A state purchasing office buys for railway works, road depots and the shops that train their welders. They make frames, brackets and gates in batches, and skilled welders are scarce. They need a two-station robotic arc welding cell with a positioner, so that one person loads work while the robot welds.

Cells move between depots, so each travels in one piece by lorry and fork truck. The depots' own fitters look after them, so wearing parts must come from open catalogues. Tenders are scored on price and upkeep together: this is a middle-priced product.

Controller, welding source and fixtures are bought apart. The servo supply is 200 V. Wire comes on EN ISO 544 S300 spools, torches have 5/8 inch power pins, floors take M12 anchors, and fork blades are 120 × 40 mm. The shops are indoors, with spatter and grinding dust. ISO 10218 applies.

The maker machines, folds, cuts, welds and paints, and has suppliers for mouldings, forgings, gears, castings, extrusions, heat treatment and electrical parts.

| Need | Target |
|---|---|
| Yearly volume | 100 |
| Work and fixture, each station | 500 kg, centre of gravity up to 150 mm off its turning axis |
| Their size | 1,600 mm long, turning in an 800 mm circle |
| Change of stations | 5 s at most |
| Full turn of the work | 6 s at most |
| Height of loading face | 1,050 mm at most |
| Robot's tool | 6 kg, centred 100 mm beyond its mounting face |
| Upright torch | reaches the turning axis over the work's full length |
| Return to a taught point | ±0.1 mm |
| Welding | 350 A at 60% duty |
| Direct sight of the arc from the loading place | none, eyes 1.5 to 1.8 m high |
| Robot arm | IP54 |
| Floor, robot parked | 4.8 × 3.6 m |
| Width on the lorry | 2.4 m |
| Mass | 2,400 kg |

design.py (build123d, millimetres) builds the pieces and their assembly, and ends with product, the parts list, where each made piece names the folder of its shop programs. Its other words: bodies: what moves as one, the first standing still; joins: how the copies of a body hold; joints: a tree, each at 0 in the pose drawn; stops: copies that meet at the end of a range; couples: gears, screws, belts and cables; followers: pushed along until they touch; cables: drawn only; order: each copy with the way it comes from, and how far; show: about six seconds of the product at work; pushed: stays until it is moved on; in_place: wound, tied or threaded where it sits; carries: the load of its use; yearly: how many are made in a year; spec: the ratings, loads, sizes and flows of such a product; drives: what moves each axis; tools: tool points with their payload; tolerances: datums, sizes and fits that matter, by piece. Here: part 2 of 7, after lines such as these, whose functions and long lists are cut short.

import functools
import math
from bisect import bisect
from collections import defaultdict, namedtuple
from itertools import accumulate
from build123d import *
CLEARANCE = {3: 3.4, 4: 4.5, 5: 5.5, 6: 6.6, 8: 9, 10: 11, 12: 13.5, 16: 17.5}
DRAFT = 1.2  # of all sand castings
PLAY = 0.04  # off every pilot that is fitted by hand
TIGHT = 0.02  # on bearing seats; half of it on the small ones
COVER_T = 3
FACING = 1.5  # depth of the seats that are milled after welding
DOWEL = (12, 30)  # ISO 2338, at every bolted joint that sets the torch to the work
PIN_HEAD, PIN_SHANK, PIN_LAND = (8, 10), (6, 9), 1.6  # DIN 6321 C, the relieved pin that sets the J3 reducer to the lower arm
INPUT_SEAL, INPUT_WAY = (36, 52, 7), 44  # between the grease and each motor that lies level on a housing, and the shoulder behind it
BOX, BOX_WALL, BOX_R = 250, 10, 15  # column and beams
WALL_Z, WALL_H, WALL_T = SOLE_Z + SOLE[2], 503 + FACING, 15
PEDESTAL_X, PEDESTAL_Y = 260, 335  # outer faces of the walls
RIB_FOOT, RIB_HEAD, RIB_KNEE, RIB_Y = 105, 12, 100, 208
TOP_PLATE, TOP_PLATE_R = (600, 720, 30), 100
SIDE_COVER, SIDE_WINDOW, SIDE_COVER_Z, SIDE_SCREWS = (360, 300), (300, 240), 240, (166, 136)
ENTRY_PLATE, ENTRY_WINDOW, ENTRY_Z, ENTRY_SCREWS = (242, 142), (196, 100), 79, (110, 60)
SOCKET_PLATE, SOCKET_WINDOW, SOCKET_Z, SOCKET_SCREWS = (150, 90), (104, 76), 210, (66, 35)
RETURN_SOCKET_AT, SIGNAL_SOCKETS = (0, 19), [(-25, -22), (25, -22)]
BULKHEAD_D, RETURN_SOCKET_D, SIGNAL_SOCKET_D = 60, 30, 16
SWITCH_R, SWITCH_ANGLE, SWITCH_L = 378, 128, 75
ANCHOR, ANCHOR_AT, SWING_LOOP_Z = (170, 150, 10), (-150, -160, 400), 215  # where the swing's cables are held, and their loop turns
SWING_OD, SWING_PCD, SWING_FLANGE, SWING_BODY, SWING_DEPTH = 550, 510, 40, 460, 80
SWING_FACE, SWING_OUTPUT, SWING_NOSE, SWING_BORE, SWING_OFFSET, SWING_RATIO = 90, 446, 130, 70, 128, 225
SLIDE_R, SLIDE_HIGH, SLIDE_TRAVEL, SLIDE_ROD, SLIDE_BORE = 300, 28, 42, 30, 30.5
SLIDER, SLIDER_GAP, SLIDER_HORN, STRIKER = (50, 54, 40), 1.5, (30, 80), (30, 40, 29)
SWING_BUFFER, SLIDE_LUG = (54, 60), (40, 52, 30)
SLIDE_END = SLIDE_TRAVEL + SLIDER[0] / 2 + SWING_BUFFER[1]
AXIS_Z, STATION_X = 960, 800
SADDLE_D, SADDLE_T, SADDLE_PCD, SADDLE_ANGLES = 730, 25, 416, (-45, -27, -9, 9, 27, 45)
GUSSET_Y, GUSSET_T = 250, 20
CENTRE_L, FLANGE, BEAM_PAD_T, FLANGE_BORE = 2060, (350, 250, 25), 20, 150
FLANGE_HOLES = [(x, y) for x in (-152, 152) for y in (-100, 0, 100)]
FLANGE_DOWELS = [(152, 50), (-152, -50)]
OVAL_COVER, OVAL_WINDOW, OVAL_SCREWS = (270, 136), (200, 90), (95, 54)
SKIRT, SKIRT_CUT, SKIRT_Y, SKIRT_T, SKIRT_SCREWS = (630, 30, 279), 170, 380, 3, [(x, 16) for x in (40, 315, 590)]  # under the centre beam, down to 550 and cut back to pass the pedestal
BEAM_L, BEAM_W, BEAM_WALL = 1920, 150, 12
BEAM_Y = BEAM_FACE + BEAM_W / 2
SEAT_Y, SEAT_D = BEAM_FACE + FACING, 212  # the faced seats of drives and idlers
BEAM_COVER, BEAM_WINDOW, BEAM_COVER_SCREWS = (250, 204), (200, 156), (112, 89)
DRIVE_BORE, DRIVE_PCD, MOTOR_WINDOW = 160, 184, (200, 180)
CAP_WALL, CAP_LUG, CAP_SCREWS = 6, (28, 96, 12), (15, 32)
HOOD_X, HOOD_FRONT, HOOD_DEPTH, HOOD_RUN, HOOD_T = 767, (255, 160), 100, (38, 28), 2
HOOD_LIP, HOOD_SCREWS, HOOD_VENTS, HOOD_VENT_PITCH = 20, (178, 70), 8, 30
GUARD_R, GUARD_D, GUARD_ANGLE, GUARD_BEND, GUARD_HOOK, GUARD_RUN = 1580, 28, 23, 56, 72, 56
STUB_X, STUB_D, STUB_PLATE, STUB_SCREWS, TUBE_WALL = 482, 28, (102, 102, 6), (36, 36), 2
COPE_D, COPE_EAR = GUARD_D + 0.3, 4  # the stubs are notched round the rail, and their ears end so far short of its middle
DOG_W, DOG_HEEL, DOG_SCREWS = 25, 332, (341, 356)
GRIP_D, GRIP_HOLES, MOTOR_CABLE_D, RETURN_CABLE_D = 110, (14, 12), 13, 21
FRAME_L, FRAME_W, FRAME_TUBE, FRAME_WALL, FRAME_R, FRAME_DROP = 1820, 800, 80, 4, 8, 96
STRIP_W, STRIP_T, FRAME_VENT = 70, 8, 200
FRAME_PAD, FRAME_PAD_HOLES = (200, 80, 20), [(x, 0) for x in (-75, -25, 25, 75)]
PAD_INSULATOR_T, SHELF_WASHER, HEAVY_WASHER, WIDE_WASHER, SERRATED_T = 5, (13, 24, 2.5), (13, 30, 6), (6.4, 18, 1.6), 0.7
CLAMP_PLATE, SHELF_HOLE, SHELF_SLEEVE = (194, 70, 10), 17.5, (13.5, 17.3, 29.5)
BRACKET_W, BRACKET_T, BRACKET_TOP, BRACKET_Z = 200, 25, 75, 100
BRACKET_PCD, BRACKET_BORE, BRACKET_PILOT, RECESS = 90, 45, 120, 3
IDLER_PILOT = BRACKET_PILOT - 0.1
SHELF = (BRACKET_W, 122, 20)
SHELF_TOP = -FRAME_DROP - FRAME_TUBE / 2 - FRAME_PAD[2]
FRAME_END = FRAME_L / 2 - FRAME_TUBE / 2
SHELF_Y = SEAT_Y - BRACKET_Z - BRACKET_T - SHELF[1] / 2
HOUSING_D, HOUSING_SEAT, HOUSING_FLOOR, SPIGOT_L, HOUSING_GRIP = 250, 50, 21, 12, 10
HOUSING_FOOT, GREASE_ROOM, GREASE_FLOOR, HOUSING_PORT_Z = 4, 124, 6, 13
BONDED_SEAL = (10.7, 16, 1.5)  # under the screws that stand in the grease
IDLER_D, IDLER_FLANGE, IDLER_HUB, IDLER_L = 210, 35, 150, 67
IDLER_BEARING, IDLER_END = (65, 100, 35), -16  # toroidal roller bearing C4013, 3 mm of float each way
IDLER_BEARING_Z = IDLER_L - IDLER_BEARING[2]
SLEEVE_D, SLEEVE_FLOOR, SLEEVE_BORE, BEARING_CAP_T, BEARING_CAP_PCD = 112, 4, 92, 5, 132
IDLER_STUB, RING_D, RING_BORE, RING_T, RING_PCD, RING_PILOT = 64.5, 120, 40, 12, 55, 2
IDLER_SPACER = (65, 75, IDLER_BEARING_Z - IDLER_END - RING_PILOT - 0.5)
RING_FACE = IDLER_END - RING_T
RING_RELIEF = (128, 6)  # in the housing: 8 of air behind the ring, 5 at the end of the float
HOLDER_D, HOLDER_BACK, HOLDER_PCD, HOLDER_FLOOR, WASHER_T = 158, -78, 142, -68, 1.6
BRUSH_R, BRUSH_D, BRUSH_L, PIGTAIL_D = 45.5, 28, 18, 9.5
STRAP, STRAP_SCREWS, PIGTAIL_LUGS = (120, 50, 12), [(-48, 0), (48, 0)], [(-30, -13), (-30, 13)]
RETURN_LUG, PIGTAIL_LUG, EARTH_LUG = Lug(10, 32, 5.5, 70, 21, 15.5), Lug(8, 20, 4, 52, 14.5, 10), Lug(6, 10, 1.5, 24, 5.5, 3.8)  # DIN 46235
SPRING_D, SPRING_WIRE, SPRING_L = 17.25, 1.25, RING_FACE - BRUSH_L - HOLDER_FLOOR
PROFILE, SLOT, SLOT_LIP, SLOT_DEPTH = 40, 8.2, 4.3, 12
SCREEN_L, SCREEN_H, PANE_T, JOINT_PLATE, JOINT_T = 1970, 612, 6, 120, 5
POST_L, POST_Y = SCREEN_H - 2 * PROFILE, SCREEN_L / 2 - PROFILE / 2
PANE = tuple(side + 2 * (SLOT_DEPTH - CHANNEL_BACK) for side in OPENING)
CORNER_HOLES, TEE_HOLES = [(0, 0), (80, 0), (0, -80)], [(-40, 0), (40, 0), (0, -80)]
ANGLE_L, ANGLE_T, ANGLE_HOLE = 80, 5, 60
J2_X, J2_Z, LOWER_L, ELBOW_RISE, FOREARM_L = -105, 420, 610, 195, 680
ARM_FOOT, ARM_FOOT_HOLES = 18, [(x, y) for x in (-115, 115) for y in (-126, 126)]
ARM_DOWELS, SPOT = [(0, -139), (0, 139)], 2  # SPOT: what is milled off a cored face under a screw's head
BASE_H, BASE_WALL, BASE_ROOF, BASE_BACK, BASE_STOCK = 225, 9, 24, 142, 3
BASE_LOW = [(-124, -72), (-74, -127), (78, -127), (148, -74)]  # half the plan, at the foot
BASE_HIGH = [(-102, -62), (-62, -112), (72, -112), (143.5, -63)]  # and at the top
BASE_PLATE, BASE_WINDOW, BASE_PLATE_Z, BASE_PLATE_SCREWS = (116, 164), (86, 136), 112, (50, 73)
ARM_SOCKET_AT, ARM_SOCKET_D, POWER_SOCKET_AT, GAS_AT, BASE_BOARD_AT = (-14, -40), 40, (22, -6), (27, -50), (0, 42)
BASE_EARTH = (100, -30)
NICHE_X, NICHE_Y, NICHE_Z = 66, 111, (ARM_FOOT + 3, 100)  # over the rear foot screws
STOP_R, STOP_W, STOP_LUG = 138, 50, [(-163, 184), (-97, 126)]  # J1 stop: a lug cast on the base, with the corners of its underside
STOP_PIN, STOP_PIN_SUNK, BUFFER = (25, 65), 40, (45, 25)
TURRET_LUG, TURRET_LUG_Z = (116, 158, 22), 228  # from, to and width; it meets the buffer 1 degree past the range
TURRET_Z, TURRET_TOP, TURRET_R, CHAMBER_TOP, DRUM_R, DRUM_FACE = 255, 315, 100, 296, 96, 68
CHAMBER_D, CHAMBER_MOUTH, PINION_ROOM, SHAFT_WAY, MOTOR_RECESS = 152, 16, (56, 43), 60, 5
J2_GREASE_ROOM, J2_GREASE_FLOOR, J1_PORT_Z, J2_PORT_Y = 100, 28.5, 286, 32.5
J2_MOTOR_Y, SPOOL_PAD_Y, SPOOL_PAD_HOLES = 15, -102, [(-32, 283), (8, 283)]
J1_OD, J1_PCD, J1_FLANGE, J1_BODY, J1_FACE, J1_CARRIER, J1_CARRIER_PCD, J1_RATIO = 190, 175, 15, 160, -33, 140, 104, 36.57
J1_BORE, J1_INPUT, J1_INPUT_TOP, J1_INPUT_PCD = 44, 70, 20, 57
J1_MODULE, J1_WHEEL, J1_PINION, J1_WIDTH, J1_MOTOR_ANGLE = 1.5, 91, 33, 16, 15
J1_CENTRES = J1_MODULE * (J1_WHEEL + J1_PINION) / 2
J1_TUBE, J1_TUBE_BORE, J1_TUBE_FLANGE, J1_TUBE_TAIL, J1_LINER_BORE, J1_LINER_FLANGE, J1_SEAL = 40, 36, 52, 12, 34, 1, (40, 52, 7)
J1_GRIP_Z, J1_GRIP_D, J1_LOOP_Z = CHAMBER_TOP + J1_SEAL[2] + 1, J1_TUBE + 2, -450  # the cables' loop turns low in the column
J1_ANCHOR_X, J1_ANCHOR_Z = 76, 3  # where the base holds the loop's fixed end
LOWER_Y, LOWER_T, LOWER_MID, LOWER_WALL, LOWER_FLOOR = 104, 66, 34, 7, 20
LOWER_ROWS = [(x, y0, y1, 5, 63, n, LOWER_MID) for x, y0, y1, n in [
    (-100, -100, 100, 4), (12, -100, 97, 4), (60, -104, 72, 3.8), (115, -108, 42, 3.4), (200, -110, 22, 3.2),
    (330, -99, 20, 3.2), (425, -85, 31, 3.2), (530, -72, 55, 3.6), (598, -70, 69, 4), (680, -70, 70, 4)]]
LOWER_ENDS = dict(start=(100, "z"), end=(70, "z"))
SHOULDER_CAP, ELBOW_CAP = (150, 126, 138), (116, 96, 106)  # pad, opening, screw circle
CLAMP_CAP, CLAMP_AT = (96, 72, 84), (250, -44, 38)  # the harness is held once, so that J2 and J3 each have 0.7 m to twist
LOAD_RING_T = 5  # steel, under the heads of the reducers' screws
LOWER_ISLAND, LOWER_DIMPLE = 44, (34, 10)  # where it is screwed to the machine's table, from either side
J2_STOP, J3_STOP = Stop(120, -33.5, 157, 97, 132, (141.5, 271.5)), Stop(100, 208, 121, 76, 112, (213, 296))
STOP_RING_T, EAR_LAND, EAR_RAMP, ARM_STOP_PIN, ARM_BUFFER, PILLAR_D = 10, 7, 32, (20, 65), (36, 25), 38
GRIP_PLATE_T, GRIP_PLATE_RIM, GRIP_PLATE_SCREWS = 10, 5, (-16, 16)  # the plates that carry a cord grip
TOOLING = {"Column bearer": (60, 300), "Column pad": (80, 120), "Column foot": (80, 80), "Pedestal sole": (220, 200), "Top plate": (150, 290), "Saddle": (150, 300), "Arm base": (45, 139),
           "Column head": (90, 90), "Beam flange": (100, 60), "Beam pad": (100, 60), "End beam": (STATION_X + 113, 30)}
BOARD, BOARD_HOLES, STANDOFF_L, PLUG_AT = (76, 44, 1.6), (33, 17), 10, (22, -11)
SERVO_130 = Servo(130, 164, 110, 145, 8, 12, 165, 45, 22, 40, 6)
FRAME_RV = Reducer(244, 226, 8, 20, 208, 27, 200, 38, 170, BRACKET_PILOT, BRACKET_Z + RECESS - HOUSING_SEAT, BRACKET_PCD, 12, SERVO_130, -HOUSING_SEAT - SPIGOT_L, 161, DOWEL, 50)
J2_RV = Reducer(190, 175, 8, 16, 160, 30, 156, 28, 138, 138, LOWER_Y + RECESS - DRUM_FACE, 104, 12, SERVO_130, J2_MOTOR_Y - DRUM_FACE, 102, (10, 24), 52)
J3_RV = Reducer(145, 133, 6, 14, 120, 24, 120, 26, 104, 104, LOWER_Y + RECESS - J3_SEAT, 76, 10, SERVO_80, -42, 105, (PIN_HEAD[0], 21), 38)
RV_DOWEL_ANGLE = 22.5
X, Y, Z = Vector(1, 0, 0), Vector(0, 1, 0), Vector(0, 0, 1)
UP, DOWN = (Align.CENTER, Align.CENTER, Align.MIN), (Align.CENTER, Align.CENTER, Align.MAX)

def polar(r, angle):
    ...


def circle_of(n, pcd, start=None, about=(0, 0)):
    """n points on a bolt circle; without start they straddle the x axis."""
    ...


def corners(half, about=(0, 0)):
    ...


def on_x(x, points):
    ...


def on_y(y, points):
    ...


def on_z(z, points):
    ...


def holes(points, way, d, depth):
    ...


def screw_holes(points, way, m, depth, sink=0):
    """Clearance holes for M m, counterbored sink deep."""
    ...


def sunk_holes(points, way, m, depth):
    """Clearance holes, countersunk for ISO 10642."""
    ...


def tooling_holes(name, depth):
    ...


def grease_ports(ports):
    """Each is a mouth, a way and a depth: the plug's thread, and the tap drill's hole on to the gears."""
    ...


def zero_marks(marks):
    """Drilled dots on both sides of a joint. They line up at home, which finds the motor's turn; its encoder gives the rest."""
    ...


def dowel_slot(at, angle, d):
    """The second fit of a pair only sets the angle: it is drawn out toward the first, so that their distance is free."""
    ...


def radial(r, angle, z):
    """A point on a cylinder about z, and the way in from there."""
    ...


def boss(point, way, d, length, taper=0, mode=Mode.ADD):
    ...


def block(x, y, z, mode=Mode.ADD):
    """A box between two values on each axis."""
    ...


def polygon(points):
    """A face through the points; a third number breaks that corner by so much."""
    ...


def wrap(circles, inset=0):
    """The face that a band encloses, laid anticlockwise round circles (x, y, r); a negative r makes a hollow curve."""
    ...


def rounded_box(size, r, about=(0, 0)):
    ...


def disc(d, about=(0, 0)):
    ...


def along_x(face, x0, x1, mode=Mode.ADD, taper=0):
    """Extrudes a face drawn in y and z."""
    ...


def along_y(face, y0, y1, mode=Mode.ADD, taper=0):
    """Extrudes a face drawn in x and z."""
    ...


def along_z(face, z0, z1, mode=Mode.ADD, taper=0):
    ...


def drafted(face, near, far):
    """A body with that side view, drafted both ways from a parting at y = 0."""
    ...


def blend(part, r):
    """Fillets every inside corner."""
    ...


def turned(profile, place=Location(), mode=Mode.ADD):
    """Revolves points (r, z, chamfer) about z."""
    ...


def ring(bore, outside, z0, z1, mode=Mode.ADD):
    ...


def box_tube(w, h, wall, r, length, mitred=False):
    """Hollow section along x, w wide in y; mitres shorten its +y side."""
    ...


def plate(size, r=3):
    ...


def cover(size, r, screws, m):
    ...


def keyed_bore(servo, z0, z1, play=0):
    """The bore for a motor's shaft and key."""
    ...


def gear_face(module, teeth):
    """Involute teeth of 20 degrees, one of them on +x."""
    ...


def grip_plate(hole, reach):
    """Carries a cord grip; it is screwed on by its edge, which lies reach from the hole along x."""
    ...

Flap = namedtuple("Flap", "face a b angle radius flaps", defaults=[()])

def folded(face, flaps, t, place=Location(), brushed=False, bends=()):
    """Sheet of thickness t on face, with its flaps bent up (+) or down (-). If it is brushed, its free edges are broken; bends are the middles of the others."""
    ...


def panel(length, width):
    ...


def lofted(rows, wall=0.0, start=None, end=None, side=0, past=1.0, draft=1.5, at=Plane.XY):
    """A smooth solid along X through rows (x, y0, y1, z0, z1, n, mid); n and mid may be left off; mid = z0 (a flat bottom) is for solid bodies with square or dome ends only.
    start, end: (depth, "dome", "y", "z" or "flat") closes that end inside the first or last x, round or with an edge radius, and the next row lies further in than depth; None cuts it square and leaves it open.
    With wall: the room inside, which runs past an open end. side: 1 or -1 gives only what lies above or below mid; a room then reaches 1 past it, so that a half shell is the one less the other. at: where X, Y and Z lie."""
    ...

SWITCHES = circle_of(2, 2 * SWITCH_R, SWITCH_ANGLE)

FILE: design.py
def make_side_wall():
    with BuildPart() as p:
        half = PEDESTAL_Y - WALL_T
        along_z(polygon([(-half, 0), (half, 0), (half, WALL_H), (-half, WALL_H)]), 0, WALL_T)
        along_z(rounded_box(SIDE_WINDOW, 20, (0, SIDE_COVER_Z)), 0, WALL_T, Mode.SUBTRACT)
        holes(on_z(0, corners(SIDE_SCREWS, (0, SIDE_COVER_Z))), Z, 6, WALL_T)
    return p.part


def rib():
    along_z(polygon([(0, 0), (RIB_FOOT, 0), (RIB_FOOT, RIB_KNEE), (RIB_HEAD, WALL_H), (0, WALL_H)]), 0, WALL_T)


def make_rib():
    with BuildPart() as p:
        rib()
    return p.part


def make_lifting_rib():
    with BuildPart() as p:
        rib()
        holes([(50, 55, 0)], Z, 36, WALL_T)
    return p.part


def make_top_plate():
    with BuildPart() as p:
        plate(TOP_PLATE, TOP_PLATE_R)
        holes([(0, 0, 0)], Z, SWING_BODY + 0.1, TOP_PLATE[2])
        holes([(0, 0, TOP_PLATE[2])], -Z, SWING_OD + 2, FACING)
        holes(on_z(0, circle_of(12, SWING_PCD)), Z, 16, TOP_PLATE[2])
        holes(on_z(0, SWITCHES), Z, 12, TOP_PLATE[2])
        tooling_holes("Top plate", TOP_PLATE[2])
    return p.part


def make_cable_anchor():
    with BuildPart() as p:  # about its hole; one edge is welded to the side wall
        wall = PEDESTAL_X - WALL_T + ANCHOR_AT[0]
        along_z(polygon([(wall - ANCHOR[0], -ANCHOR[1] / 2, 20), (wall, -ANCHOR[1] / 2), (wall, ANCHOR[1] / 2), (wall - ANCHOR[0], ANCHOR[1] / 2, 20)]), 0, ANCHOR[2])
        holes([(0, 0, 0)], Z, GRIP_D, ANCHOR[2])
    return p.part


def make_stop_lug():
    with BuildPart() as p:  # about the rod, y upward
        half, top = SLIDE_LUG[0] / 2, SLIDE_LUG[1] - SLIDE_HIGH
        along_z(polygon([(-half, -SLIDE_HIGH), (half, -SLIDE_HIGH), (half, top, 6), (-half, top, 6)]), 0, SLIDE_LUG[2])
        holes([(0, 0, 0)], Z, SLIDE_BORE, SLIDE_LUG[2])
        holes([(0, top, SLIDE_LUG[2] / 2)], -Y, 8, top - SLIDE_ROD / 2 + 1)
    return p.part


SLIDE_L = 2 * (SLIDE_END + SLIDE_LUG[2])


def make_stop_rod():
    with BuildPart() as p:
        Cylinder(SLIDE_ROD / 2, SLIDE_L)
    return p.part


def make_stop_slider():
    with BuildPart() as p:  # about the rod, y upward; the top plate keeps it upright
        low, shoulder, top = (y - SLIDE_HIGH for y in (SLIDER_GAP, SLIDER[1], SLIDER_HORN[1]))
        half = [(SLIDER[0] / 2, low), (SLIDER[0] / 2, shoulder), (SLIDER_HORN[0] / 2, shoulder, 2), (SLIDER_HORN[0] / 2, top)]
        along_z(polygon(half + [(-x, *rest) for x, *rest in half[::-1]]), 0, SLIDER[2])
        holes([(-SLIDER[0] / 2, 0, SLIDER[2] / 2)], X, SLIDE_BORE, SLIDER[0])
    return p.part


def standoff_holes(about):
    holes(on_z(0, corners(BOARD_HOLES, about)), Z, 4.2, COVER_T)


def make_side_cover():
    with BuildPart() as p:
        cover(SIDE_COVER, 10, SIDE_SCREWS, 6)
    return p.part


def make_board_cover():
    with BuildPart() as p:
        cover(SIDE_COVER, 10, SIDE_SCREWS, 6)
        standoff_holes((0, 0))
    return p.part


def make_entry_plate():
    with BuildPart() as p:
        cover(ENTRY_PLATE, 8, ENTRY_SCREWS, 6)
        holes([(0, 0, 0)], Z, BULKHEAD_D + 0.4, COVER_T)
    return p.part


def make_socket_plate():
    with BuildPart() as p:
        cover(SOCKET_PLATE, 6, SOCKET_SCREWS, 6)
        holes(on_z(0, [RETURN_SOCKET_AT]), Z, RETURN_SOCKET_D + 0.4, COVER_T)
        holes(on_z(0, SIGNAL_SOCKETS), Z, SIGNAL_SOCKET_D + 0.4, COVER_T)
    return p.part


# ---------------------------------------------------------------- the H

SADDLE_HOLES = [polar(SADDLE_PCD / 2, a + side) for side in (0, 180) for a in SADDLE_ANGLES]
DRIVE_HOLES = circle_of(8, DRIVE_PCD)
POSTS = (-POST_Y, 0, POST_Y)
ANGLE_X = PROFILE / 2 + ANGLE_HOLE


def make_saddle():
    with BuildPart() as p:
        along_z(disc(SADDLE_D), 0, SADDLE_T)
        holes([(0, 0, 0)], Z, SWING_NOSE + 0.1, SADDLE_T)
        holes([(0, 0, 0)], Z, SWING_OUTPUT + 2, FACING)
        screw_holes(on_z(SADDLE_T, SADDLE_HOLES), -Z, 12, SADDLE_T, 13)
        holes(on_z(0, [polar(r, SWITCH_ANGLE) for r in DOG_SCREWS]), Z, 6, SADDLE_T)
        tooling_holes("Saddle", SADDLE_T)
    return p.part


def make_saddle_gusset():
    with BuildPart() as p:
        along_z(polygon([(0, 0), (105, 0), (105, 35), (22, 200), (0, 200)]), 0, GUSSET_T)
        holes([(56, 40, 0)], Z, 30, GUSSET_T)
    return p.part


def make_swing_striker():
    with BuildPart() as p:
        Box(*STRIKER, align=UP)
    return p.part


def make_station_dog():
    with BuildPart() as p:  # x runs outward from the swing axis, z from the saddle's underside
        rim = SADDLE_D / 2 + 1
        along_y(polygon([(DOG_HEEL, 0), (DOG_HEEL, -15), (rim, -15), (rim, -35), (rim + 24, -35), (rim + 24, 33), (rim, 33), (rim, 0)]), -DOG_W / 2, DOG_W / 2)
        screw_holes([(r, 0, 0) for r in DOG_SCREWS], -Z, 6, 15)
    return p.part


def make_centre_beam():
    with BuildPart() as p:
        box_tube(BOX, BOX, BOX_WALL, BOX_R, CENTRE_L)
        along_y(rounded_box(OVAL_WINDOW, 40), -BOX, BOX, Mode.SUBTRACT)
        holes([(0, 0, -BOX / 2)], Z, GRIP_D, BOX_WALL)  # cable way
        holes(on_z(-BOX / 2, [(s * (SKIRT_Y + x), -s * y) for s in (-1, 1) for x, y in SKIRT_SCREWS]), Z, 6, BOX_WALL)
        for s in (-1, 1):
            holes(on_y(s * BOX / 2, corners(OVAL_SCREWS)), Y * -s, 5, BOX_WALL)
        holes(on_z(BOX / 2, [(x, s * ANGLE_X) for x in POSTS for s in (-1, 1)]), -Z, 6, BOX_WALL)
    return p.part


def make_oval_cover():
    with BuildPart() as p:
        along_z(rounded_box(OVAL_COVER, 48), 0, COVER_T)
        screw_holes(on_z(0, corners(OVAL_SCREWS)), Z, 5, COVER_T)
    return p.part


def make_beam_skirt():
    with BuildPart() as p:  # hides a low arc; x runs outward along the beam, z down from it
        length, width, deep = SKIRT
        flange = panel(length, width).cut(*[disc(CLEARANCE[6], at) for at in SKIRT_SCREWS])
        sheet = polygon([(0, 0), (deep, SKIRT_CUT), (deep, length), (0, length)])
        folded(flange, [Flap(sheet, (0, 0), (length, 0), 90, SKIRT_T)], SKIRT_T, brushed=True)
    return p.part


def make_beam_flange():
    with BuildPart() as p:
        plate(FLANGE, 6)
        holes([(0, 0, 0)], Z, FLANGE_BORE, FLANGE[2])
        screw_holes(on_z(FLANGE[2], FLANGE_HOLES), -Z, 16, FLANGE[2], 17)
        holes(on_z(0, FLANGE_DOWELS), Z, DOWEL[0] - TIGHT, FLANGE[2])
        tooling_holes("Beam flange", FLANGE[2])
    return p.part


def make_beam_pad():
    with BuildPart() as p:
        plate((*FLANGE[:2], BEAM_PAD_T), 6)
        holes([(0, 0, 0)], Z, FLANGE_BORE, BEAM_PAD_T)
        holes(on_z(0, FLANGE_HOLES), Z, 16, BEAM_PAD_T)
        holes(on_z(0, FLANGE_DOWELS), Z, DOWEL[0] - TIGHT, BEAM_PAD_T)
        tooling_holes("Beam pad", BEAM_PAD_T)
    return p.part


CAP_HOLES = corners((BEAM_L / 2 - CAP_SCREWS[0], CAP_SCREWS[1]))


def make_end_beam():
    with BuildPart() as p:  # +y is its inner face
        inner, outer = BEAM_W / 2, -BEAM_W / 2
        box_tube(BEAM_W, BOX, BEAM_WALL, BOX_R, BEAM_L)
        holes([(0, inner, 0)], -Y, FLANGE_BORE, BEAM_WALL)
        along_y(rounded_box(BEAM_WINDOW, 20), outer, 0, Mode.SUBTRACT)
        holes(on_y(outer, corners(BEAM_COVER_SCREWS)), Y, 6, BEAM_WALL)
        screw_holes(on_y(outer, corners(TOOLING["End beam"])), Y, 6, BEAM_W)
        for s in (-1, 1):
            holes([(s * STATION_X, inner, 0)], -Y, DRIVE_BORE + 0.1, BEAM_WALL)
            holes([(s * STATION_X, inner, 0)], -Y, SEAT_D, FACING)
            holes(on_y(inner, [(s * STATION_X + x, z) for x, z in DRIVE_HOLES]), -Y, 10, BEAM_WALL)
            along_y(rounded_box(MOTOR_WINDOW, 20, (s * STATION_X, 0)), outer, 0, Mode.SUBTRACT)
            holes(on_y(outer, corners(HOOD_SCREWS, (s * HOOD_X, 0))), Y, 5, BEAM_WALL)
            holes(on_y(outer, corners(STUB_SCREWS, (s * STUB_X, 0))), Y, 8, BEAM_WALL)
            sunk_holes(on_z(s * BOX / 2, CAP_HOLES), Z * -s, 6, BEAM_WALL)
    return p.part


def make_beam_cover():
    with BuildPart() as p:
        cover(BEAM_COVER, 10, BEAM_COVER_SCREWS, 6)
    return p.part


def end_cap_body():
    """z runs out of the beam, y is upright."""
    with BuildPart() as p:
        along_y(disc(BEAM_W), -BOX / 2, BOX / 2)
        with BuildPart(mode=Mode.INTERSECT):
            along_z(polygon([(i * BEAM_W, j * BOX / 2) for i, j in ((1, -1), (1, 1), (-1, 1), (-1, -1))]), 0, BEAM_W, taper=DRAFT)
        for s in (-1, 1):  # lugs that enter the beam
            along_z(rounded_box(CAP_LUG[1:], 3, (0, s * (BOX / 2 - BEAM_WALL - 0.2 - CAP_LUG[2] / 2))), 0, -CAP_LUG[0], taper=DRAFT)
    return p.part


def end_cap_room():
    with BuildPart() as p:
        along_y(disc(BEAM_W - 2 * CAP_WALL), -BOX / 2 + CAP_WALL + 1, BOX / 2 - CAP_WALL - 1)
        reach = BOX / 2 - BEAM_WALL - CAP_LUG[2] - 2
        block((-BEAM_W, BEAM_W), (-BOX, BOX), (0, BEAM_W), Mode.INTERSECT)
        for s in (-1, 1):  # a ledge carries each lug
            along_x(polygon([(s * reach, 0), (s * reach, 5), (s * BOX / 2, 14), (s * BOX / 2, 0)]), -CAP_LUG[1] / 2 - 1, CAP_LUG[1] / 2 + 1, Mode.SUBTRACT)
    return p.part


def make_end_cap():
    with BuildPart() as p:
        add(end_cap_body())
        add(end_cap_room(), mode=Mode.SUBTRACT)
        for s in (-1, 1):
            holes(on_y(s * (BOX / 2 - BEAM_WALL), [(x, -CAP_SCREWS[0]) for x in (-CAP_SCREWS[1], CAP_SCREWS[1])]), Y * -s, 6, CAP_LUG[2] + 1)
    return p.part


def motor_hood_blank():
    """The front, two sides with a lip each, and a vented top and bottom."""
    t, r = HOOD_T, HOOD_T
    angles = [math.atan2(HOOD_DEPTH, run) for run in HOOD_RUN]
    setback = [(r + t) * math.tan(a / 2) for a in angles]
    half = [size / 2 - s for size, s in zip(HOOD_FRONT, setback)]
    flaps = []
    for k, (angle, back) in enumerate(zip(angles, setback)):
        reach = half[1 - k] - 1
        depth = HOOD_DEPTH - t if k == 0 else HOOD_DEPTH - t * math.cos(angle) - 0.3
        length = depth / math.sin(angle) - back - (r * math.tan(angle / 2) if k == 0 else 0)
        spread = [HOOD_FRONT[1 - k] / 2 - t - 0.2 + HOOD_RUN[1 - k] * (back + s) * math.sin(angle) / HOOD_DEPTH for s in (8, length)]
        face = polygon([(0, 0), (8, reach - spread[0]), (length, reach - spread[1]), (length, reach + spread[1]), (8, reach + spread[0]), (0, 2 * reach)])
        lips = []
        if k == 0:
            start = HOOD_FRONT[0] / 2 + depth / math.tan(angle) + r * math.tan(angle / 2)
            lip = panel(HOOD_LIP, 2 * spread[1]).cut(*[disc(CLEARANCE[5], (HOOD_SCREWS[0] - start, spread[1] + s * HOOD_SCREWS[1])) for s in (-1, 1)])
            lips = [Flap(lip, (length, reach - spread[1]), (length, reach + spread[1]), -math.degrees(angle), r)]
        else:
            face = face.cut(*[rounded_box((44, 6), 2.5, (length / 2 - 6, reach + (n - (HOOD_VENTS - 1) / 2) * HOOD_VENT_PITCH)) for n in range(HOOD_VENTS)])
        for s in (1, -1):
            a, b = ((s * half[0], -s * reach), (s * half[0], s * reach)) if k == 0 else ((s * reach, s * half[1]), (-s * reach, s * half[1]))
            flaps.append(Flap(face, a, b, math.degrees(angle), r, lips))
    return polygon([(half[0], -half[1], 1), (half[0], half[1], 1), (-half[0], half[1], 1), (-half[0], -half[1], 1)]), flaps


def make_motor_hood():
    with BuildPart() as p:  # its corners close in a plain mitre
        folded(*motor_hood_blank(), HOOD_T, brushed=True)
    return p.part


def guard_path():
    """From one hooked end to the other, about the swing axis; the rail bows toward -y."""
    with BuildLine() as path:
        ends = [polar(GUARD_R, -90 + s * GUARD_ANGLE) for s in (-1, 1)]
        bow = ThreePointArc(ends[0], (0, -GUARD_R), ends[1])
        for at, s in ((0, -1), (1, 1)):
            run = Line(bow @ at, bow @ at + (bow % at) * s * GUARD_RUN)
            hook = JernArc(run @ 1, run % 1, GUARD_BEND, s * GUARD_HOOK)
            Line(hook @ 1, hook @ 1 + (hook % 1) * GUARD_RUN * 0.75)
    return path.wire()


def make_guard_rail():
    with BuildPart() as p:
        path = guard_path()
        with BuildSketch(Plane(path @ 0, z_dir=path % 0)):
            Circle(GUARD_D / 2)
            Circle(GUARD_D / 2 - TUBE_WALL, mode=Mode.SUBTRACT)
        sweep(path=path)
    return p.part


STUB_MITRE = math.degrees(math.asin(STUB_X / GUARD_R))
STUB_REACH = GUARD_R * math.cos(math.radians(STUB_MITRE)) - BEAM_Y - BEAM_W / 2 - STUB_PLATE[2]  # to the rail's middle
STUB_L = STUB_REACH - COPE_EAR / math.cos(math.radians(STUB_MITRE))


def make_guard_stub():
    with BuildPart() as p:
        ring(STUB_D - 2 * TUBE_WALL, STUB_D, 0, STUB_REACH + 10)
        split(bisect_by=Plane((0, 0, STUB_L), z_dir=(math.tan(math.radians(STUB_MITRE)), 0, 1)), keep=Keep.BOTTOM)
        with Locations(Pos(0, 0, STUB_REACH) * Rot(0, 90 + STUB_MITRE, 0)):
            Cylinder(COPE_D / 2, 2 * STUB_D, mode=Mode.SUBTRACT)
    return p.part


def make_stub_plate():
    with BuildPart() as p:
        plate(STUB_PLATE, 8)
        sunk_holes(on_z(STUB_PLATE[2], corners(STUB_SCREWS)), -Z, 8, STUB_PLATE[2])
        holes([(0, 0, 0)], Z, 7, STUB_PLATE[2])  # vents the stub while it is welded
    return p.part


# ---------------------------------------------------------------- frame drives, idlers and frames

SPIGOT_R = (DRIVE_BORE - PLAY) / 2
HOUSING_PORTS = [(*radial(HOUSING_D / 2, a, HOUSING_PORT_Z), (HOUSING_D - GREASE_ROOM) / 2 + 1) for a in (90, 270)]
HOUSING_MARKS, BRACKET_MARKS = [radial(HOUSING_D / 2 + 1, 90, HOUSING_SEAT - 7)], [radial(BRACKET_TOP + 1, 90, 6)]


def make_drive_housing():
    with BuildPart() as p:
        pilot, seat, room, foot = (FRAME_RV.motor.pilot + PLAY) / 2, (FRAME_RV.body + PLAY) / 2, GREASE_ROOM / 2, IDLER_D / 2
        seal, shoulder = INPUT_SEAL[1] / 2, GREASE_FLOOR - INPUT_SEAL[2]
        turned([(pilot, -SPIGOT_L, 0.5), (SPIGOT_R, -SPIGOT_L, 1), (SPIGOT_R, 0), (foot, 0, 0.5), (foot, HOUSING_FOOT), (HOUSING_D / 2, HOUSING_FOOT, 1), (HOUSING_D / 2, HOUSING_SEAT, 2),
                (seat, HOUSING_SEAT, 1), (seat, HOUSING_FLOOR), (room, HOUSING_FLOOR, 1), (room, GREASE_FLOOR), (seal, GREASE_FLOOR, 0.7), (seal, shoulder),
                (INPUT_WAY / 2, shoulder, 0.5), (INPUT_WAY / 2, -5, 1), (pilot, -5)])
        screw_holes(on_z(HOUSING_FLOOR, DRIVE_HOLES), -Z, 10, HOUSING_FLOOR, HOUSING_FLOOR - HOUSING_GRIP + BONDED_SEAL[2])
        holes(on_z(HOUSING_SEAT, circle_of(12, FRAME_RV.pcd, 0)), -Z, 8, 20)
        holes(on_z(-SPIGOT_L, circle_of(4, FRAME_RV.motor.pcd)), Z, 8, 20)
        grease_ports(HOUSING_PORTS)
        zero_marks(HOUSING_MARKS)
    return p.part


def make_idler_housing():
    with BuildPart() as p:
        seat, bore, floor = SLEEVE_D / 2, SLEEVE_BORE / 2, IDLER_BEARING_Z - SLEEVE_FLOOR
        relief, back = RING_RELIEF[0] / 2, RING_RELIEF[1] - SPIGOT_L
        turned([(bore, back, 1), (relief, back), (relief, -SPIGOT_L, 0.5), (SPIGOT_R, -SPIGOT_L, 1), (SPIGOT_R, 0), (IDLER_D / 2, 0, 1), (IDLER_D / 2, IDLER_FLANGE, 2), (IDLER_HUB / 2, IDLER_FLANGE),
                (IDLER_HUB / 2, IDLER_L, 1), (seat, IDLER_L, 1), (seat, floor), (bore, floor, 1)])
        screw_holes(on_z(IDLER_FLANGE, DRIVE_HOLES), -Z, 10, IDLER_FLANGE, IDLER_FLANGE - HOUSING_GRIP)
        holes(on_z(-SPIGOT_L, circle_of(4, HOLDER_PCD)), Z, 6, 18)
        holes(on_z(IDLER_L, circle_of(4, BEARING_CAP_PCD, 0)), -Z, 6, 16)
    return p.part


def make_bearing_sleeve():
    with BuildPart() as p:  # keeps the welding current out of the idler's bearing; its fits are light, so that the bearing keeps its clearance
        outer, seat, top = (SLEEVE_D + TIGHT) / 2, (IDLER_BEARING[1] - TIGHT) / 2, IDLER_BEARING[2]
        turned([(SLEEVE_BORE / 2, -SLEEVE_FLOOR, 0.3), (outer, -SLEEVE_FLOOR, 1), (outer, top, 0.3), (seat, top, 1), (seat, 0), (SLEEVE_BORE / 2, 0, 0.3)])
    return p.part


def make_bearing_cap():
    with BuildPart() as p:  # shuts in the sleeve and the outer ring
        along_z(disc(IDLER_HUB - 2), 0, BEARING_CAP_T)
        holes([(0, 0, 0)], Z, SLEEVE_BORE, BEARING_CAP_T)
        screw_holes(on_z(0, circle_of(4, BEARING_CAP_PCD, 0)), Z, 6, BEARING_CAP_T)
    return p.part


def make_idler_spacer():
    with BuildPart() as p:  # between the inner ring and the return ring
        ring(*IDLER_SPACER[:2], 0, IDLER_SPACER[2])
    return p.part


def make_idler_shaft():
    with BuildPart() as p:
        bore, journal, flange, face = BRACKET_BORE / 2, (IDLER_BEARING[0] + TIGHT) / 2, IDLER_PILOT / 2, BRACKET_Z + RECESS
        turned([(bore, IDLER_END, 0.5), (IDLER_STUB / 2, IDLER_END, 1), (IDLER_STUB / 2, IDLER_BEARING_Z), (journal, IDLER_BEARING_Z + 1), (journal, IDLER_L), (36, IDLER_L), (36, 80),
                (flange, 80, 1), (flange, face, 0.5), (bore, face, 0.5)])
        holes(on_z(face, circle_of(8, BRACKET_PCD, 0)), -Z, 12, face - 80)
        holes(on_z(IDLER_END, circle_of(4, RING_PCD)), Z, 4, 13)
    return p.part


def make_return_ring():
    with BuildPart() as p:
        pilot = (IDLER_STUB + 0.1) / 2
        turned([(RING_BORE / 2, RING_FACE, 0.5), (RING_D / 2, RING_FACE, 0.5), (RING_D / 2, IDLER_END + RING_PILOT, 0.5), (pilot, IDLER_END + RING_PILOT, 0.5), (pilot, IDLER_END), (RING_BORE / 2, IDLER_END, 0.5)])
        screw_holes(on_z(RING_FACE, circle_of(4, RING_PCD)), Z, 4, RING_T, 5)
    return p.part


BRUSHES = [(0, -BRUSH_R), (0, BRUSH_R)]


def make_brush_holder():
    with BuildPart() as p:
        turned([(20, HOLDER_BACK, 1), (HOLDER_D / 2, HOLDER_BACK, 1), (HOLDER_D / 2, -SPIGOT_L, 1), (RING_D / 2 + 3, -SPIGOT_L, 1), (RING_D / 2 + 3, RING_FACE - 4), (20, RING_FACE - 4, 1)])
        holes(on_z(HOLDER_FLOOR + 8, BRUSHES), Z, BRUSH_D, RING_FACE - HOLDER_FLOOR)
        holes(on_z(HOLDER_FLOOR, BRUSHES), Z, SPRING_D + 0.5, 8)
        holes(on_z(HOLDER_BACK, BRUSHES), Z, PIGTAIL_D + 3, HOLDER_FLOOR - HOLDER_BACK)
        holes(on_z(HOLDER_BACK, STRAP_SCREWS), Z, 6, 18)
        screw_holes(on_z(HOLDER_BACK, circle_of(4, HOLDER_PCD)), Z, 6, -SPIGOT_L - HOLDER_BACK)
    return p.part


def make_brush():
    with BuildPart() as p:  # its face is z = 0; its braid is tamped into its back
        r = BRUSH_D / 2 - 0.1
        turned([(0, -BRUSH_L), (r, -BRUSH_L, 0.5), (r, 0, 0.5), (0, 0)])
    return p.part


def make_brush_spring():
    with BuildPart() as p:
        turned([(SPRING_D / 2 - SPRING_WIRE, 0), (SPRING_D / 2, 0), (SPRING_D / 2, SPRING_L), (SPRING_D / 2 - SPRING_WIRE, SPRING_L)])
    return p.part


def make_brush_strap():
    with BuildPart() as p:  # screwed to the holder, so that the heavy cable doesn't pull on the brushes
        Box(*STRAP, align=UP)
        screw_holes(on_z(STRAP[2], STRAP_SCREWS), -Z, 6, STRAP[2], 7)
        holes([(0, 0, 0)], Z, RETURN_LUG.screw, STRAP[2])
        holes(on_z(0, PIGTAIL_LUGS), Z, PIGTAIL_LUG.screw, STRAP[2])
    return p.part


def make_bracket():
    with BuildPart() as p:
        half, foot = BRACKET_W / 2, SHELF_TOP - SHELF[2]
        along_z(polygon([(-half, foot), (half, foot), (half, BRACKET_TOP, 14), (-half, BRACKET_TOP, 14)]), 0, BRACKET_T)
        holes([(0, 0, 0)], Z, BRACKET_BORE, BRACKET_T)
        holes([(0, 0, 0)], Z, BRACKET_PILOT + PLAY, RECESS)
        screw_holes(on_z(BRACKET_T, circle_of(8, BRACKET_PCD, 0)), -Z, 12, BRACKET_T, 13)
        holes(on_z(RECESS, [rv_dowel(FRAME_RV)]), Z, DOWEL[0] + TIGHT, DOWEL[1] / 2 + 0.5)
        zero_marks(BRACKET_MARKS)
    return p.part


SHELF_HOLES = [(x, FRAME_END - SHELF_Y) for x, _ in FRAME_PAD_HOLES]


def make_bracket_shelf():
    with BuildPart() as p:  # its holes take bushes at the drive, and the frame's scatter in length at the idler
        plate(SHELF)
        holes(on_z(0, SHELF_HOLES), Z, SHELF_HOLE, SHELF[2])
    return p.part


def frame_pad(thick, hole):
    plate((*FRAME_PAD[:2], thick))
    holes(on_z(0, FRAME_PAD_HOLES), Z, hole, thick)


def make_idler_pad():
    with BuildPart() as p:
        frame_pad(FRAME_PAD[2], 12)
    return p.part


def make_drive_pad():
    with BuildPart() as p:
        frame_pad(FRAME_PAD[2] - PAD_INSULATOR_T, 12)
    return p.part


def make_pad_insulator():
    with BuildPart() as p:  # one on each side of the shelf keeps the welding current out of the reducer
        frame_pad(PAD_INSULATOR_T, SHELF_HOLE)
    return p.part


def make_shelf_bush():
    with BuildPart() as p:  # shorter than the stack, so that it takes none of the screw's pull
        ring(*SHELF_SLEEVE[:2], 0, SHELF_SLEEVE[2])
    return p.part

def make_clamp_plate():
    with BuildPart() as p:  # spreads the pull of the four screws over the laminate, at 12 N/mm2
        plate(CLAMP_PLATE)
        screw_holes(on_z(0, FRAME_PAD_HOLES), Z, 12, CLAMP_PLATE[2])
    return p.part


LONG_STRIP, SHORT_STRIP = FRAME_L - FRAME_TUBE + STRIP_W, FRAME_W - FRAME_TUBE - STRIP_W


def make_frame_side():
    with BuildPart() as p:
        box_tube(FRAME_TUBE, FRAME_TUBE, FRAME_WALL, FRAME_R, FRAME_L, mitred=True)
    return p.part


def make_frame_end():
    with BuildPart() as p:
        box_tube(FRAME_TUBE, FRAME_TUBE, FRAME_WALL, FRAME_R, FRAME_W, mitred=True)
        holes([(FRAME_VENT, 0, -FRAME_TUBE / 2)], Z, 6, FRAME_WALL)  # vent
    return p.part


def make_side_strip():
    with BuildPart() as p:  # supplied plain: the buyer's fixture is set on these strips, and its screw and dowel holes are drilled through with it
        Box(LONG_STRIP, STRIP_W, STRIP_T, align=UP)
    return p.part


def make_end_strip():
    with BuildPart() as p:
        Box(SHORT_STRIP, STRIP_W, STRIP_T, align=UP)
    return p.part


# ---------------------------------------------------------------- arc screen

def profile_outline():
    """40 x 40 with four T-slots."""
    h, lip, floor = PROFILE / 2, PROFILE / 2 - SLOT_LIP, PROFILE / 2 - SLOT_DEPTH
    half = [(h, -h + 1.5), (h, -SLOT / 2), (lip, -SLOT / 2), (lip, -10), (floor + 5.5, -10), (floor, -4.5)]
    side = half + [(x, -y) for x, y in half[::-1]]
    return [(x * c - y * s, x * s + y * c) for c, s in ((1, 0), (0, 1), (-1, 0), (0, -1)) for x, y in side]


PROFILE_BORE = circle_of(16, 6.8)


def profile(length):
    along_z(polygon(profile_outline()), -length / 2, length / 2)
    along_z(polygon(PROFILE_BORE), -length / 2, length / 2, Mode.SUBTRACT)


def make_screen_rail():
    with BuildPart() as p:
        profile(SCREEN_L)
    return p.part


def make_screen_post():
    with BuildPart() as p:
        profile(POST_L)
    return p.part


def make_screen_pane():
    with BuildPart() as p:
        plate((*PANE, PANE_T), 5)
    return p.part


def make_corner_plate():
    with BuildPart() as p:
        h, far = PROFILE / 2, JOINT_PLATE - PROFILE / 2
        along_z(polygon([(-h, h, 2), (-h, -far, 2), (h, -far, 2), (h, -h), (far, -h, 2), (far, h, 2)]), 0, JOINT_T)
        screw_holes(on_z(0, CORNER_HOLES), Z, 6, JOINT_T)
    return p.part


def make_tee_plate():
    with BuildPart() as p:
        h, far, wide = PROFILE / 2, JOINT_PLATE - PROFILE / 2, JOINT_PLATE / 2
        along_z(polygon([(-wide, h, 2), (-wide, -h, 2), (-h, -h), (-h, -far, 2), (h, -far, 2), (h, -h), (wide, -h, 2), (wide, h, 2)]), 0, JOINT_T)
        screw_holes(on_z(0, TEE_HOLES), Z, 6, JOINT_T)
    return p.part


# ---------------------------------------------------------------- arm: base and turret

J1_MOTOR_AT = polar(J1_CENTRES, J1_MOTOR_ANGLE)
J1_CASE_HOLES = circle_of(8, J1_PCD, J1_MOTOR_ANGLE + 22.5)
J1_CARRIER_HOLES = circle_of(8, J1_CARRIER_PCD)
J1_TUBE_Z = TURRET_Z + J1_FACE
J1_TUBE_TOP = J1_GRIP_Z - J1_TUBE_Z - J1_LINER_FLANGE - 0.3
J1_GRIP_L = TURRET_TOP - J1_GRIP_Z
J2_WAYS = [Vector(x, 0, z) for x, z in (polar(1, a) for a in (90, 195))]
TURRET_PORTS = ([(*radial(TURRET_R, a, J1_PORT_Z), TURRET_R - CHAMBER_D / 2 + 1) for a in (100, 305)]
                + [(Vector(J2_X, J2_PORT_Y, J2_Z) + way * (DRUM_R + 0.5), -way, DRUM_R - J2_GREASE_ROOM / 2 + 1.5) for way in J2_WAYS])
BASE_MARKS, TURRET_MARKS = [((BASE_BACK, 0, BASE_H - 8), -X)], [((TURRET_LUG[1], 0, TURRET_LUG_Z + 6), -X)]
BASE_SLOT = dowel_slot(ARM_DOWELS[1], 90, DOWEL[0])
NICHES = [rounded_box((50, NICHE_Z[1] - NICHE_Z[0]), 11, (s * (NICHE_Y + 25), sum(NICHE_Z) / 2)) for s in (-1, 1)]
BASE_INSIDE, J1_ANCHOR_HOLES = BASE_BACK - 12, on_x(BASE_BACK, [(y, J1_ANCHOR_Z + GRIP_PLATE_T / 2) for y in GRIP_PLATE_SCREWS])
J2_REGISTER = J2_RV.depth + 0.5


def base_plan(half, z, inset=0):
    """The eight-sided plan of the base, with round corners."""
    sharp = polygon(half + [(x, -y) for x, y in half[::-1]])
    sharp = Face(sharp.outer_wire().offset_2d(-inset, Kind.INTERSECTION)) if inset else sharp
    return Pos(0, 0, z) * sharp.fillet_2d(12, sharp.vertices())


@functools.cache
def arm_base_body():
    with BuildPart() as p:
        loft([base_plan(BASE_LOW, -BASE_STOCK), base_plan(BASE_HIGH, BASE_H + BASE_STOCK)], ruled=True)
        along_z(rounded_box((288, 300), 20, (4, 0)), -BASE_STOCK, ARM_FOOT + 2, taper=2)
        along_y(polygon([(x, BASE_H + BASE_STOCK) for x, _ in STOP_LUG[::-1]] + STOP_LUG), -STOP_W / 2, STOP_W / 2)
        blend(p.part, 5)
    return p.part


@functools.cache
def arm_base_room():
    with BuildPart() as p:
        loft([base_plan(BASE_LOW, -BASE_STOCK, BASE_WALL), base_plan(BASE_HIGH, BASE_H, BASE_WALL + 1)], ruled=True)
        block((-200, BASE_INSIDE), (-200, 200), (-BASE_STOCK, BASE_H - BASE_ROOF), Mode.INTERSECT)
        for s in (-1, 1):  # the wall behind each niche
            block((NICHE_X - BASE_WALL, 200), (s * (NICHE_Y - BASE_WALL), s * 200), (-BASE_STOCK, NICHE_Z[1] + BASE_WALL), Mode.SUBTRACT)
    return p.part


def make_arm_base():
    with BuildPart() as p:
        add(arm_base_body())
        add(arm_base_room(), mode=Mode.SUBTRACT)
        block((-200, BASE_BACK), (-200, 200), (0, BASE_H), Mode.INTERSECT)  # foot, top and back are machined
        holes([(0, 0, BASE_H)], -Z, J1_CARRIER + PLAY, RECESS)
        holes([(0, 0, J1_TUBE_Z)], -Z, J1_TUBE_FLANGE + 0.2, RECESS)
        holes([(0, 0, BASE_H)], -Z, J1_TUBE, BASE_ROOF)
        screw_holes(on_z(BASE_H - BASE_ROOF, J1_CARRIER_HOLES), Z, 10, BASE_ROOF, SPOT)
        screw_holes(on_z(ARM_FOOT + 2, ARM_FOOT_HOLES), -Z, 16, ARM_FOOT + 2, 2)
        for niche in NICHES:
            along_x(niche, NICHE_X, BASE_BACK, Mode.SUBTRACT)
        tooling_holes("Arm base", ARM_FOOT + 2)
        holes(on_z(0, ARM_DOWELS[:1]), Z, DOWEL[0] + TIGHT, ARM_FOOT + 2)
        along_z(BASE_SLOT, 0, ARM_FOOT + 2, Mode.SUBTRACT)
        holes(on_z(BASE_H - BASE_ROOF, [BASE_EARTH]), Z, 6, 14)
        along_x(rounded_box(BASE_WINDOW, 12, (0, BASE_PLATE_Z)), BASE_BACK - 14, BASE_BACK, Mode.SUBTRACT)
        holes(on_x(BASE_BACK, corners(BASE_PLATE_SCREWS, (0, BASE_PLATE_Z))), -X, 5, 12)
        screw_holes(J1_ANCHOR_HOLES, -X, 5, BASE_BACK - BASE_INSIDE)
        holes([(-STOP_R, 0, BASE_H)], -Z, STOP_PIN[0] - TIGHT, STOP_PIN_SUNK)
        zero_marks(BASE_MARKS)
    return p.part


def make_j1_anchor():
    with BuildPart() as p:  # the harness stays on the arm when that is lifted off its column
        grip_plate(J1_GRIP_D, BASE_INSIDE - J1_ANCHOR_X)
    return p.part


def make_connector_plate():
    with BuildPart() as p:
        cover(BASE_PLATE, 6, BASE_PLATE_SCREWS, 5)
        for at, d in ((ARM_SOCKET_AT, ARM_SOCKET_D), (POWER_SOCKET_AT, RETURN_SOCKET_D), (GAS_AT, SIGNAL_SOCKET_D)):
            holes(on_z(0, [at]), Z, d + 0.4, COVER_T)
        standoff_holes(BASE_BOARD_AT)
    return p.part


def turret_lug():
    (x0, x1, width), low = TURRET_LUG, TURRET_LUG_Z - 3
    return drafted(polygon([(x0, low), (x1, low), (x1, TURRET_Z + 5), (x0, TURRET_Z + 5)]), -width / 2, width / 2)


@functools.cache
def turret_body():
    with BuildPart() as p:
        low = TURRET_Z - 4.5
        with BuildPart():  # skirt round the gear chamber
            along_z(disc(2 * TURRET_R), low - 5, TURRET_TOP)
            add(drafted(rounded_box((260, 310 - low), 4, (0, (310 + low) / 2)), -120, 120), mode=Mode.INTERSECT)
        add(drafted(rounded_box((140, TURRET_TOP + 4 - low), 8, (J1_MOTOR_AT[0], (TURRET_TOP + 4 + low) / 2)), -46, 94))  # seat of the J1 motor
        add(drafted(rounded_box((70, 24), 6, (2, TURRET_TOP - 9)), -32, 32))  # round the cord grip
        add(turret_lug())
        add(drafted(wrap([(J2_X, J2_Z, DRUM_R + 1), (-156, 345, 16), (-88, 284, 12), (-44, 290, 10)]), 0, DRUM_FACE + 3))  # shoulder
        along_y(rounded_box((76, 38), 14, (-12, SPOOL_PAD_HOLES[0][1])), -70, SPOOL_PAD_Y - 3, taper=3)  # pad for the spool
        along_y(disc(J2_RV.body - 8, (J2_X, J2_Z)), DRUM_FACE + 4, DRUM_FACE - J2_RV.depth + 1, Mode.SUBTRACT, taper=4)
    return p.part


def make_turret():
    with BuildPart() as p:
        add(turret_body())
        block((-200, 200), (-200, 200), (200, TURRET_Z), Mode.SUBTRACT)
        add(turret_lug())
        block((-200, 200), (-200, 200), (200, TURRET_LUG_Z), Mode.SUBTRACT)
        block((15, 200), (-60, 110), (TURRET_TOP, TURRET_TOP + 10), Mode.SUBTRACT)
        holes([(J2_X, DRUM_FACE + 5, J2_Z)], -Y, 2 * DRUM_R + 4, 5)
        block((-60, 40), (SPOOL_PAD_Y - 10, SPOOL_PAD_Y), (TURRET_Z, TURRET_TOP), Mode.SUBTRACT)
        # J1: gear chamber, seal, motor seat
        holes([(0, 0, TURRET_Z)], Z, J1_BODY + PLAY, CHAMBER_MOUTH)
        holes([(0, 0, TURRET_Z)], Z, CHAMBER_D, CHAMBER_TOP - TURRET_Z)
        holes([(0, 0, CHAMBER_TOP)], Z, J1_SEAL[1], J1_SEAL[2])
        holes([(0, 0, CHAMBER_TOP)], Z, J1_GRIP_D, TURRET_TOP + 4 - CHAMBER_TOP)
        holes(on_z(TURRET_Z, J1_CASE_HOLES), Z, 8, 22)
        holes([(*J1_MOTOR_AT, TURRET_TOP)], -Z, SERVO_130.pilot + PLAY, MOTOR_RECESS)
        holes([(*J1_MOTOR_AT, TURRET_TOP)], -Z, *PINION_ROOM)
        holes(on_z(TURRET_TOP, circle_of(4, SERVO_130.pcd, about=J1_MOTOR_AT)), -Z, 8, 15)  # one of them stands over the gear chamber
        # J2: reducer seat, grease room, seal and motor seat
        holes([(J2_X, DRUM_FACE, J2_Z)], -Y, J2_RV.body + PLAY, J2_REGISTER)
        holes([(J2_X, 0, J2_Z)], Y, SERVO_130.corners + 6, J2_MOTOR_Y)
        holes([(J2_X, J2_MOTOR_Y, J2_Z)], Y, SERVO_130.pilot + PLAY, MOTOR_RECESS)
        holes([(J2_X, J2_GREASE_FLOOR, J2_Z)], Y, J2_GREASE_ROOM, DRUM_FACE - J2_GREASE_FLOOR)
        holes([(J2_X, J2_GREASE_FLOOR, J2_Z)], -Y, *INPUT_SEAL[1:])
        holes([(J2_X, 0, J2_Z)], Y, INPUT_WAY, DRUM_FACE)
        holes(on_y(DRUM_FACE, circle_of(12, J2_RV.pcd, 0, (J2_X, J2_Z))), -Y, 8, 22)
        holes(on_y(J2_MOTOR_Y, circle_of(4, SERVO_130.pcd, about=(J2_X, J2_Z))), Y, 8, 17)
        holes(on_y(SPOOL_PAD_Y, SPOOL_PAD_HOLES), Y, 10, 20)
        grease_ports(TURRET_PORTS)
        zero_marks(TURRET_MARKS)
    return p.part


def make_j1_cable_tube():
    with BuildPart() as p:  # bonded into the base, with its flange just under the reducer
        r, bore, top = (J1_TUBE - 0.1) / 2, J1_TUBE_BORE / 2, J1_TUBE_TOP
        turned([(bore, -J1_TUBE_TAIL, 0.5), (r, -J1_TUBE_TAIL, 0.5), (r, -RECESS), (J1_TUBE_FLANGE / 2, -RECESS), (J1_TUBE_FLANGE / 2, -0.3), (J1_TUBE / 2, -0.3), (J1_TUBE / 2, top, 1), (bore, top, 0.5)])
    return p.part


def wheel_pilot(d, deep):
    """The recess that centres a wheel on a reducer's input, with its corner broken."""
    turned([(0, -deep), ((d + PLAY) / 2, -deep), ((d + PLAY) / 2, 0, 0.6), (0, 0)], mode=Mode.SUBTRACT)


def make_j1_wheel():
    with BuildPart() as p:
        along_z(gear_face(J1_MODULE, J1_WHEEL), -2, J1_WIDTH)
        wheel_pilot(J1_INPUT, 2)
        holes([(0, 0, 0)], Z, J1_BORE, J1_WIDTH)
        screw_holes(on_z(J1_WIDTH, circle_of(6, J1_INPUT_PCD)), -Z, 5, J1_WIDTH, 5.5)
    return p.part


def make_j1_pinion():
    with BuildPart() as p:
        along_z(gear_face(J1_MODULE, J1_PINION), 0, J1_WIDTH + 2)
        keyed_bore(SERVO_130, 0, J1_WIDTH + 2, PLAY)
    return p.part


# ---------------------------------------------------------------- arm: lower arm

LOWER_JOINTS = ((0, SHOULDER_CAP, J2_RV), (LOWER_L, ELBOW_CAP, J3_RV))
ARM_CAPS = ((SHOULDER_CAP, (0, 0)), (ELBOW_CAP, (LOWER_L, 0)), (CLAMP_CAP, CLAMP_AT[:2]))
PILLARS = [(x + dx, dy) for x, (dx, dy) in ((0, polar(J2_STOP.r, J2_STOP.angle)), (LOWER_L, polar(J3_STOP.r, J3_STOP.angle)))]
LOWER_MARKS = [((x, 0, 4), Z) for x in (J2_STOP.rim + 7, LOWER_L - J3_STOP.rim - 8)]
LOWER_TOOLING = [(x + s * 7.5, 0) for x in (0, LOWER_L) for s in (-1, 1)]


@functools.cache
def lower_arm_body():
    with BuildPart() as p:
        add(lofted(LOWER_ROWS, **LOWER_ENDS))
        for x, (pad, _, _), _ in LOWER_JOINTS:
            turned([(0, -2), (pad / 2, -2), (pad / 2 + 1.5, LOWER_MID), (pad / 2, LOWER_T + 2), (0, LOWER_T + 2)], Pos(x, 0, 0))
        blend(p.part, 2)
        turned([(0, LOWER_MID), (CLAMP_CAP[0] / 2 + 1.5, LOWER_MID), (CLAMP_CAP[0] / 2, LOWER_T + 2), (0, LOWER_T + 2)], Pos(*CLAMP_AT[:2], 0))
        for at in PILLARS:  # seats of the stop pins
            turned([(0, -2), (PILLAR_D / 2, -2), (PILLAR_D / 2 + 1, LOWER_MID), (0, LOWER_MID)], Pos(*at, 0))
        for x in (0, LOWER_L):
            boss((x, 0, -2), Z, *LOWER_DIMPLE, taper=5, mode=Mode.SUBTRACT)
    return p.part


@functools.cache
def lower_arm_room():
    with BuildPart() as p:
        add(lofted(LOWER_ROWS, LOWER_WALL, **LOWER_ENDS))
        for x, (pad, opening, _), _ in LOWER_JOINTS:
            boss((x, 0, 0), Z, pad - 6, LOWER_FLOOR + SPOT, mode=Mode.SUBTRACT)
            boss((x, 0, LOWER_MID), Z, opening - 2 * SPOT, LOWER_T + 2 - LOWER_MID)
        boss((*CLAMP_AT[:2], LOWER_MID), Z, CLAMP_CAP[1], LOWER_T + 2 - LOWER_MID)
        for at in PILLARS:
            boss((*at, 0), Z, PILLAR_D + 2, LOWER_T, mode=Mode.SUBTRACT)
    return p.part


def shoulder_slot():
    return dowel_slot(rv_dowel(J2_RV), RV_DOWEL_ANGLE, J2_RV.dowel[0])


def make_lower_arm():
    with BuildPart() as p:
        add(lower_arm_body())
        add(lower_arm_room(), mode=Mode.SUBTRACT)
        block((-200, 800), (-200, 200), (0, LOWER_T), Mode.INTERSECT)
        for x, (_, opening, _), reducer in LOWER_JOINTS:
            holes([(x, 0, 0)], Z, reducer.tip + PLAY, RECESS)
            along_z(disc(opening, (x, 0)) - disc(LOWER_ISLAND, (x, 0)), LOWER_FLOOR, LOWER_T, Mode.SUBTRACT)
            screw_holes(on_z(0, circle_of(8, reducer.tip_pcd, 0, (x, 0))), Z, reducer.tip_screw, LOWER_FLOOR)
        along_z(shoulder_slot(), 0, RECESS + J2_RV.dowel[1] / 2 + 1, Mode.SUBTRACT)
        holes([Vector(*rv_dowel(J3_RV), RECESS) + X * LOWER_L], Z, PIN_SHANK[0] - TIGHT, PIN_SHANK[1] + 2)
        for cap, about in ARM_CAPS:
            holes(on_z(LOWER_T, circle_of(4, cap[2], about=about)), -Z, 4, 18)
        holes(on_z(0, PILLARS), Z, ARM_STOP_PIN[0] - TIGHT, STOP_PIN_SUNK)
        screw_holes(on_z(0, LOWER_TOOLING), Z, 6, LOWER_MID)
        zero_marks(LOWER_MARKS)
    return p.part


def load_ring(cap, reducer):
    """Spreads the pull of the eight screws over the casting, at 80 N/mm2."""
    outside = cap[1] - 1
    ring(2 * reducer.tip_pcd - outside, outside, 0, LOAD_RING_T)
    screw_holes(on_z(0, circle_of(8, reducer.tip_pcd, 0)), Z, reducer.tip_screw, LOAD_RING_T)


def make_shoulder_load_ring():
    with BuildPart() as p:
        load_ring(SHOULDER_CAP, J2_RV)
    return p.part


def make_elbow_load_ring():
    with BuildPart() as p:
        load_ring(ELBOW_CAP, J3_RV)
    return p.part
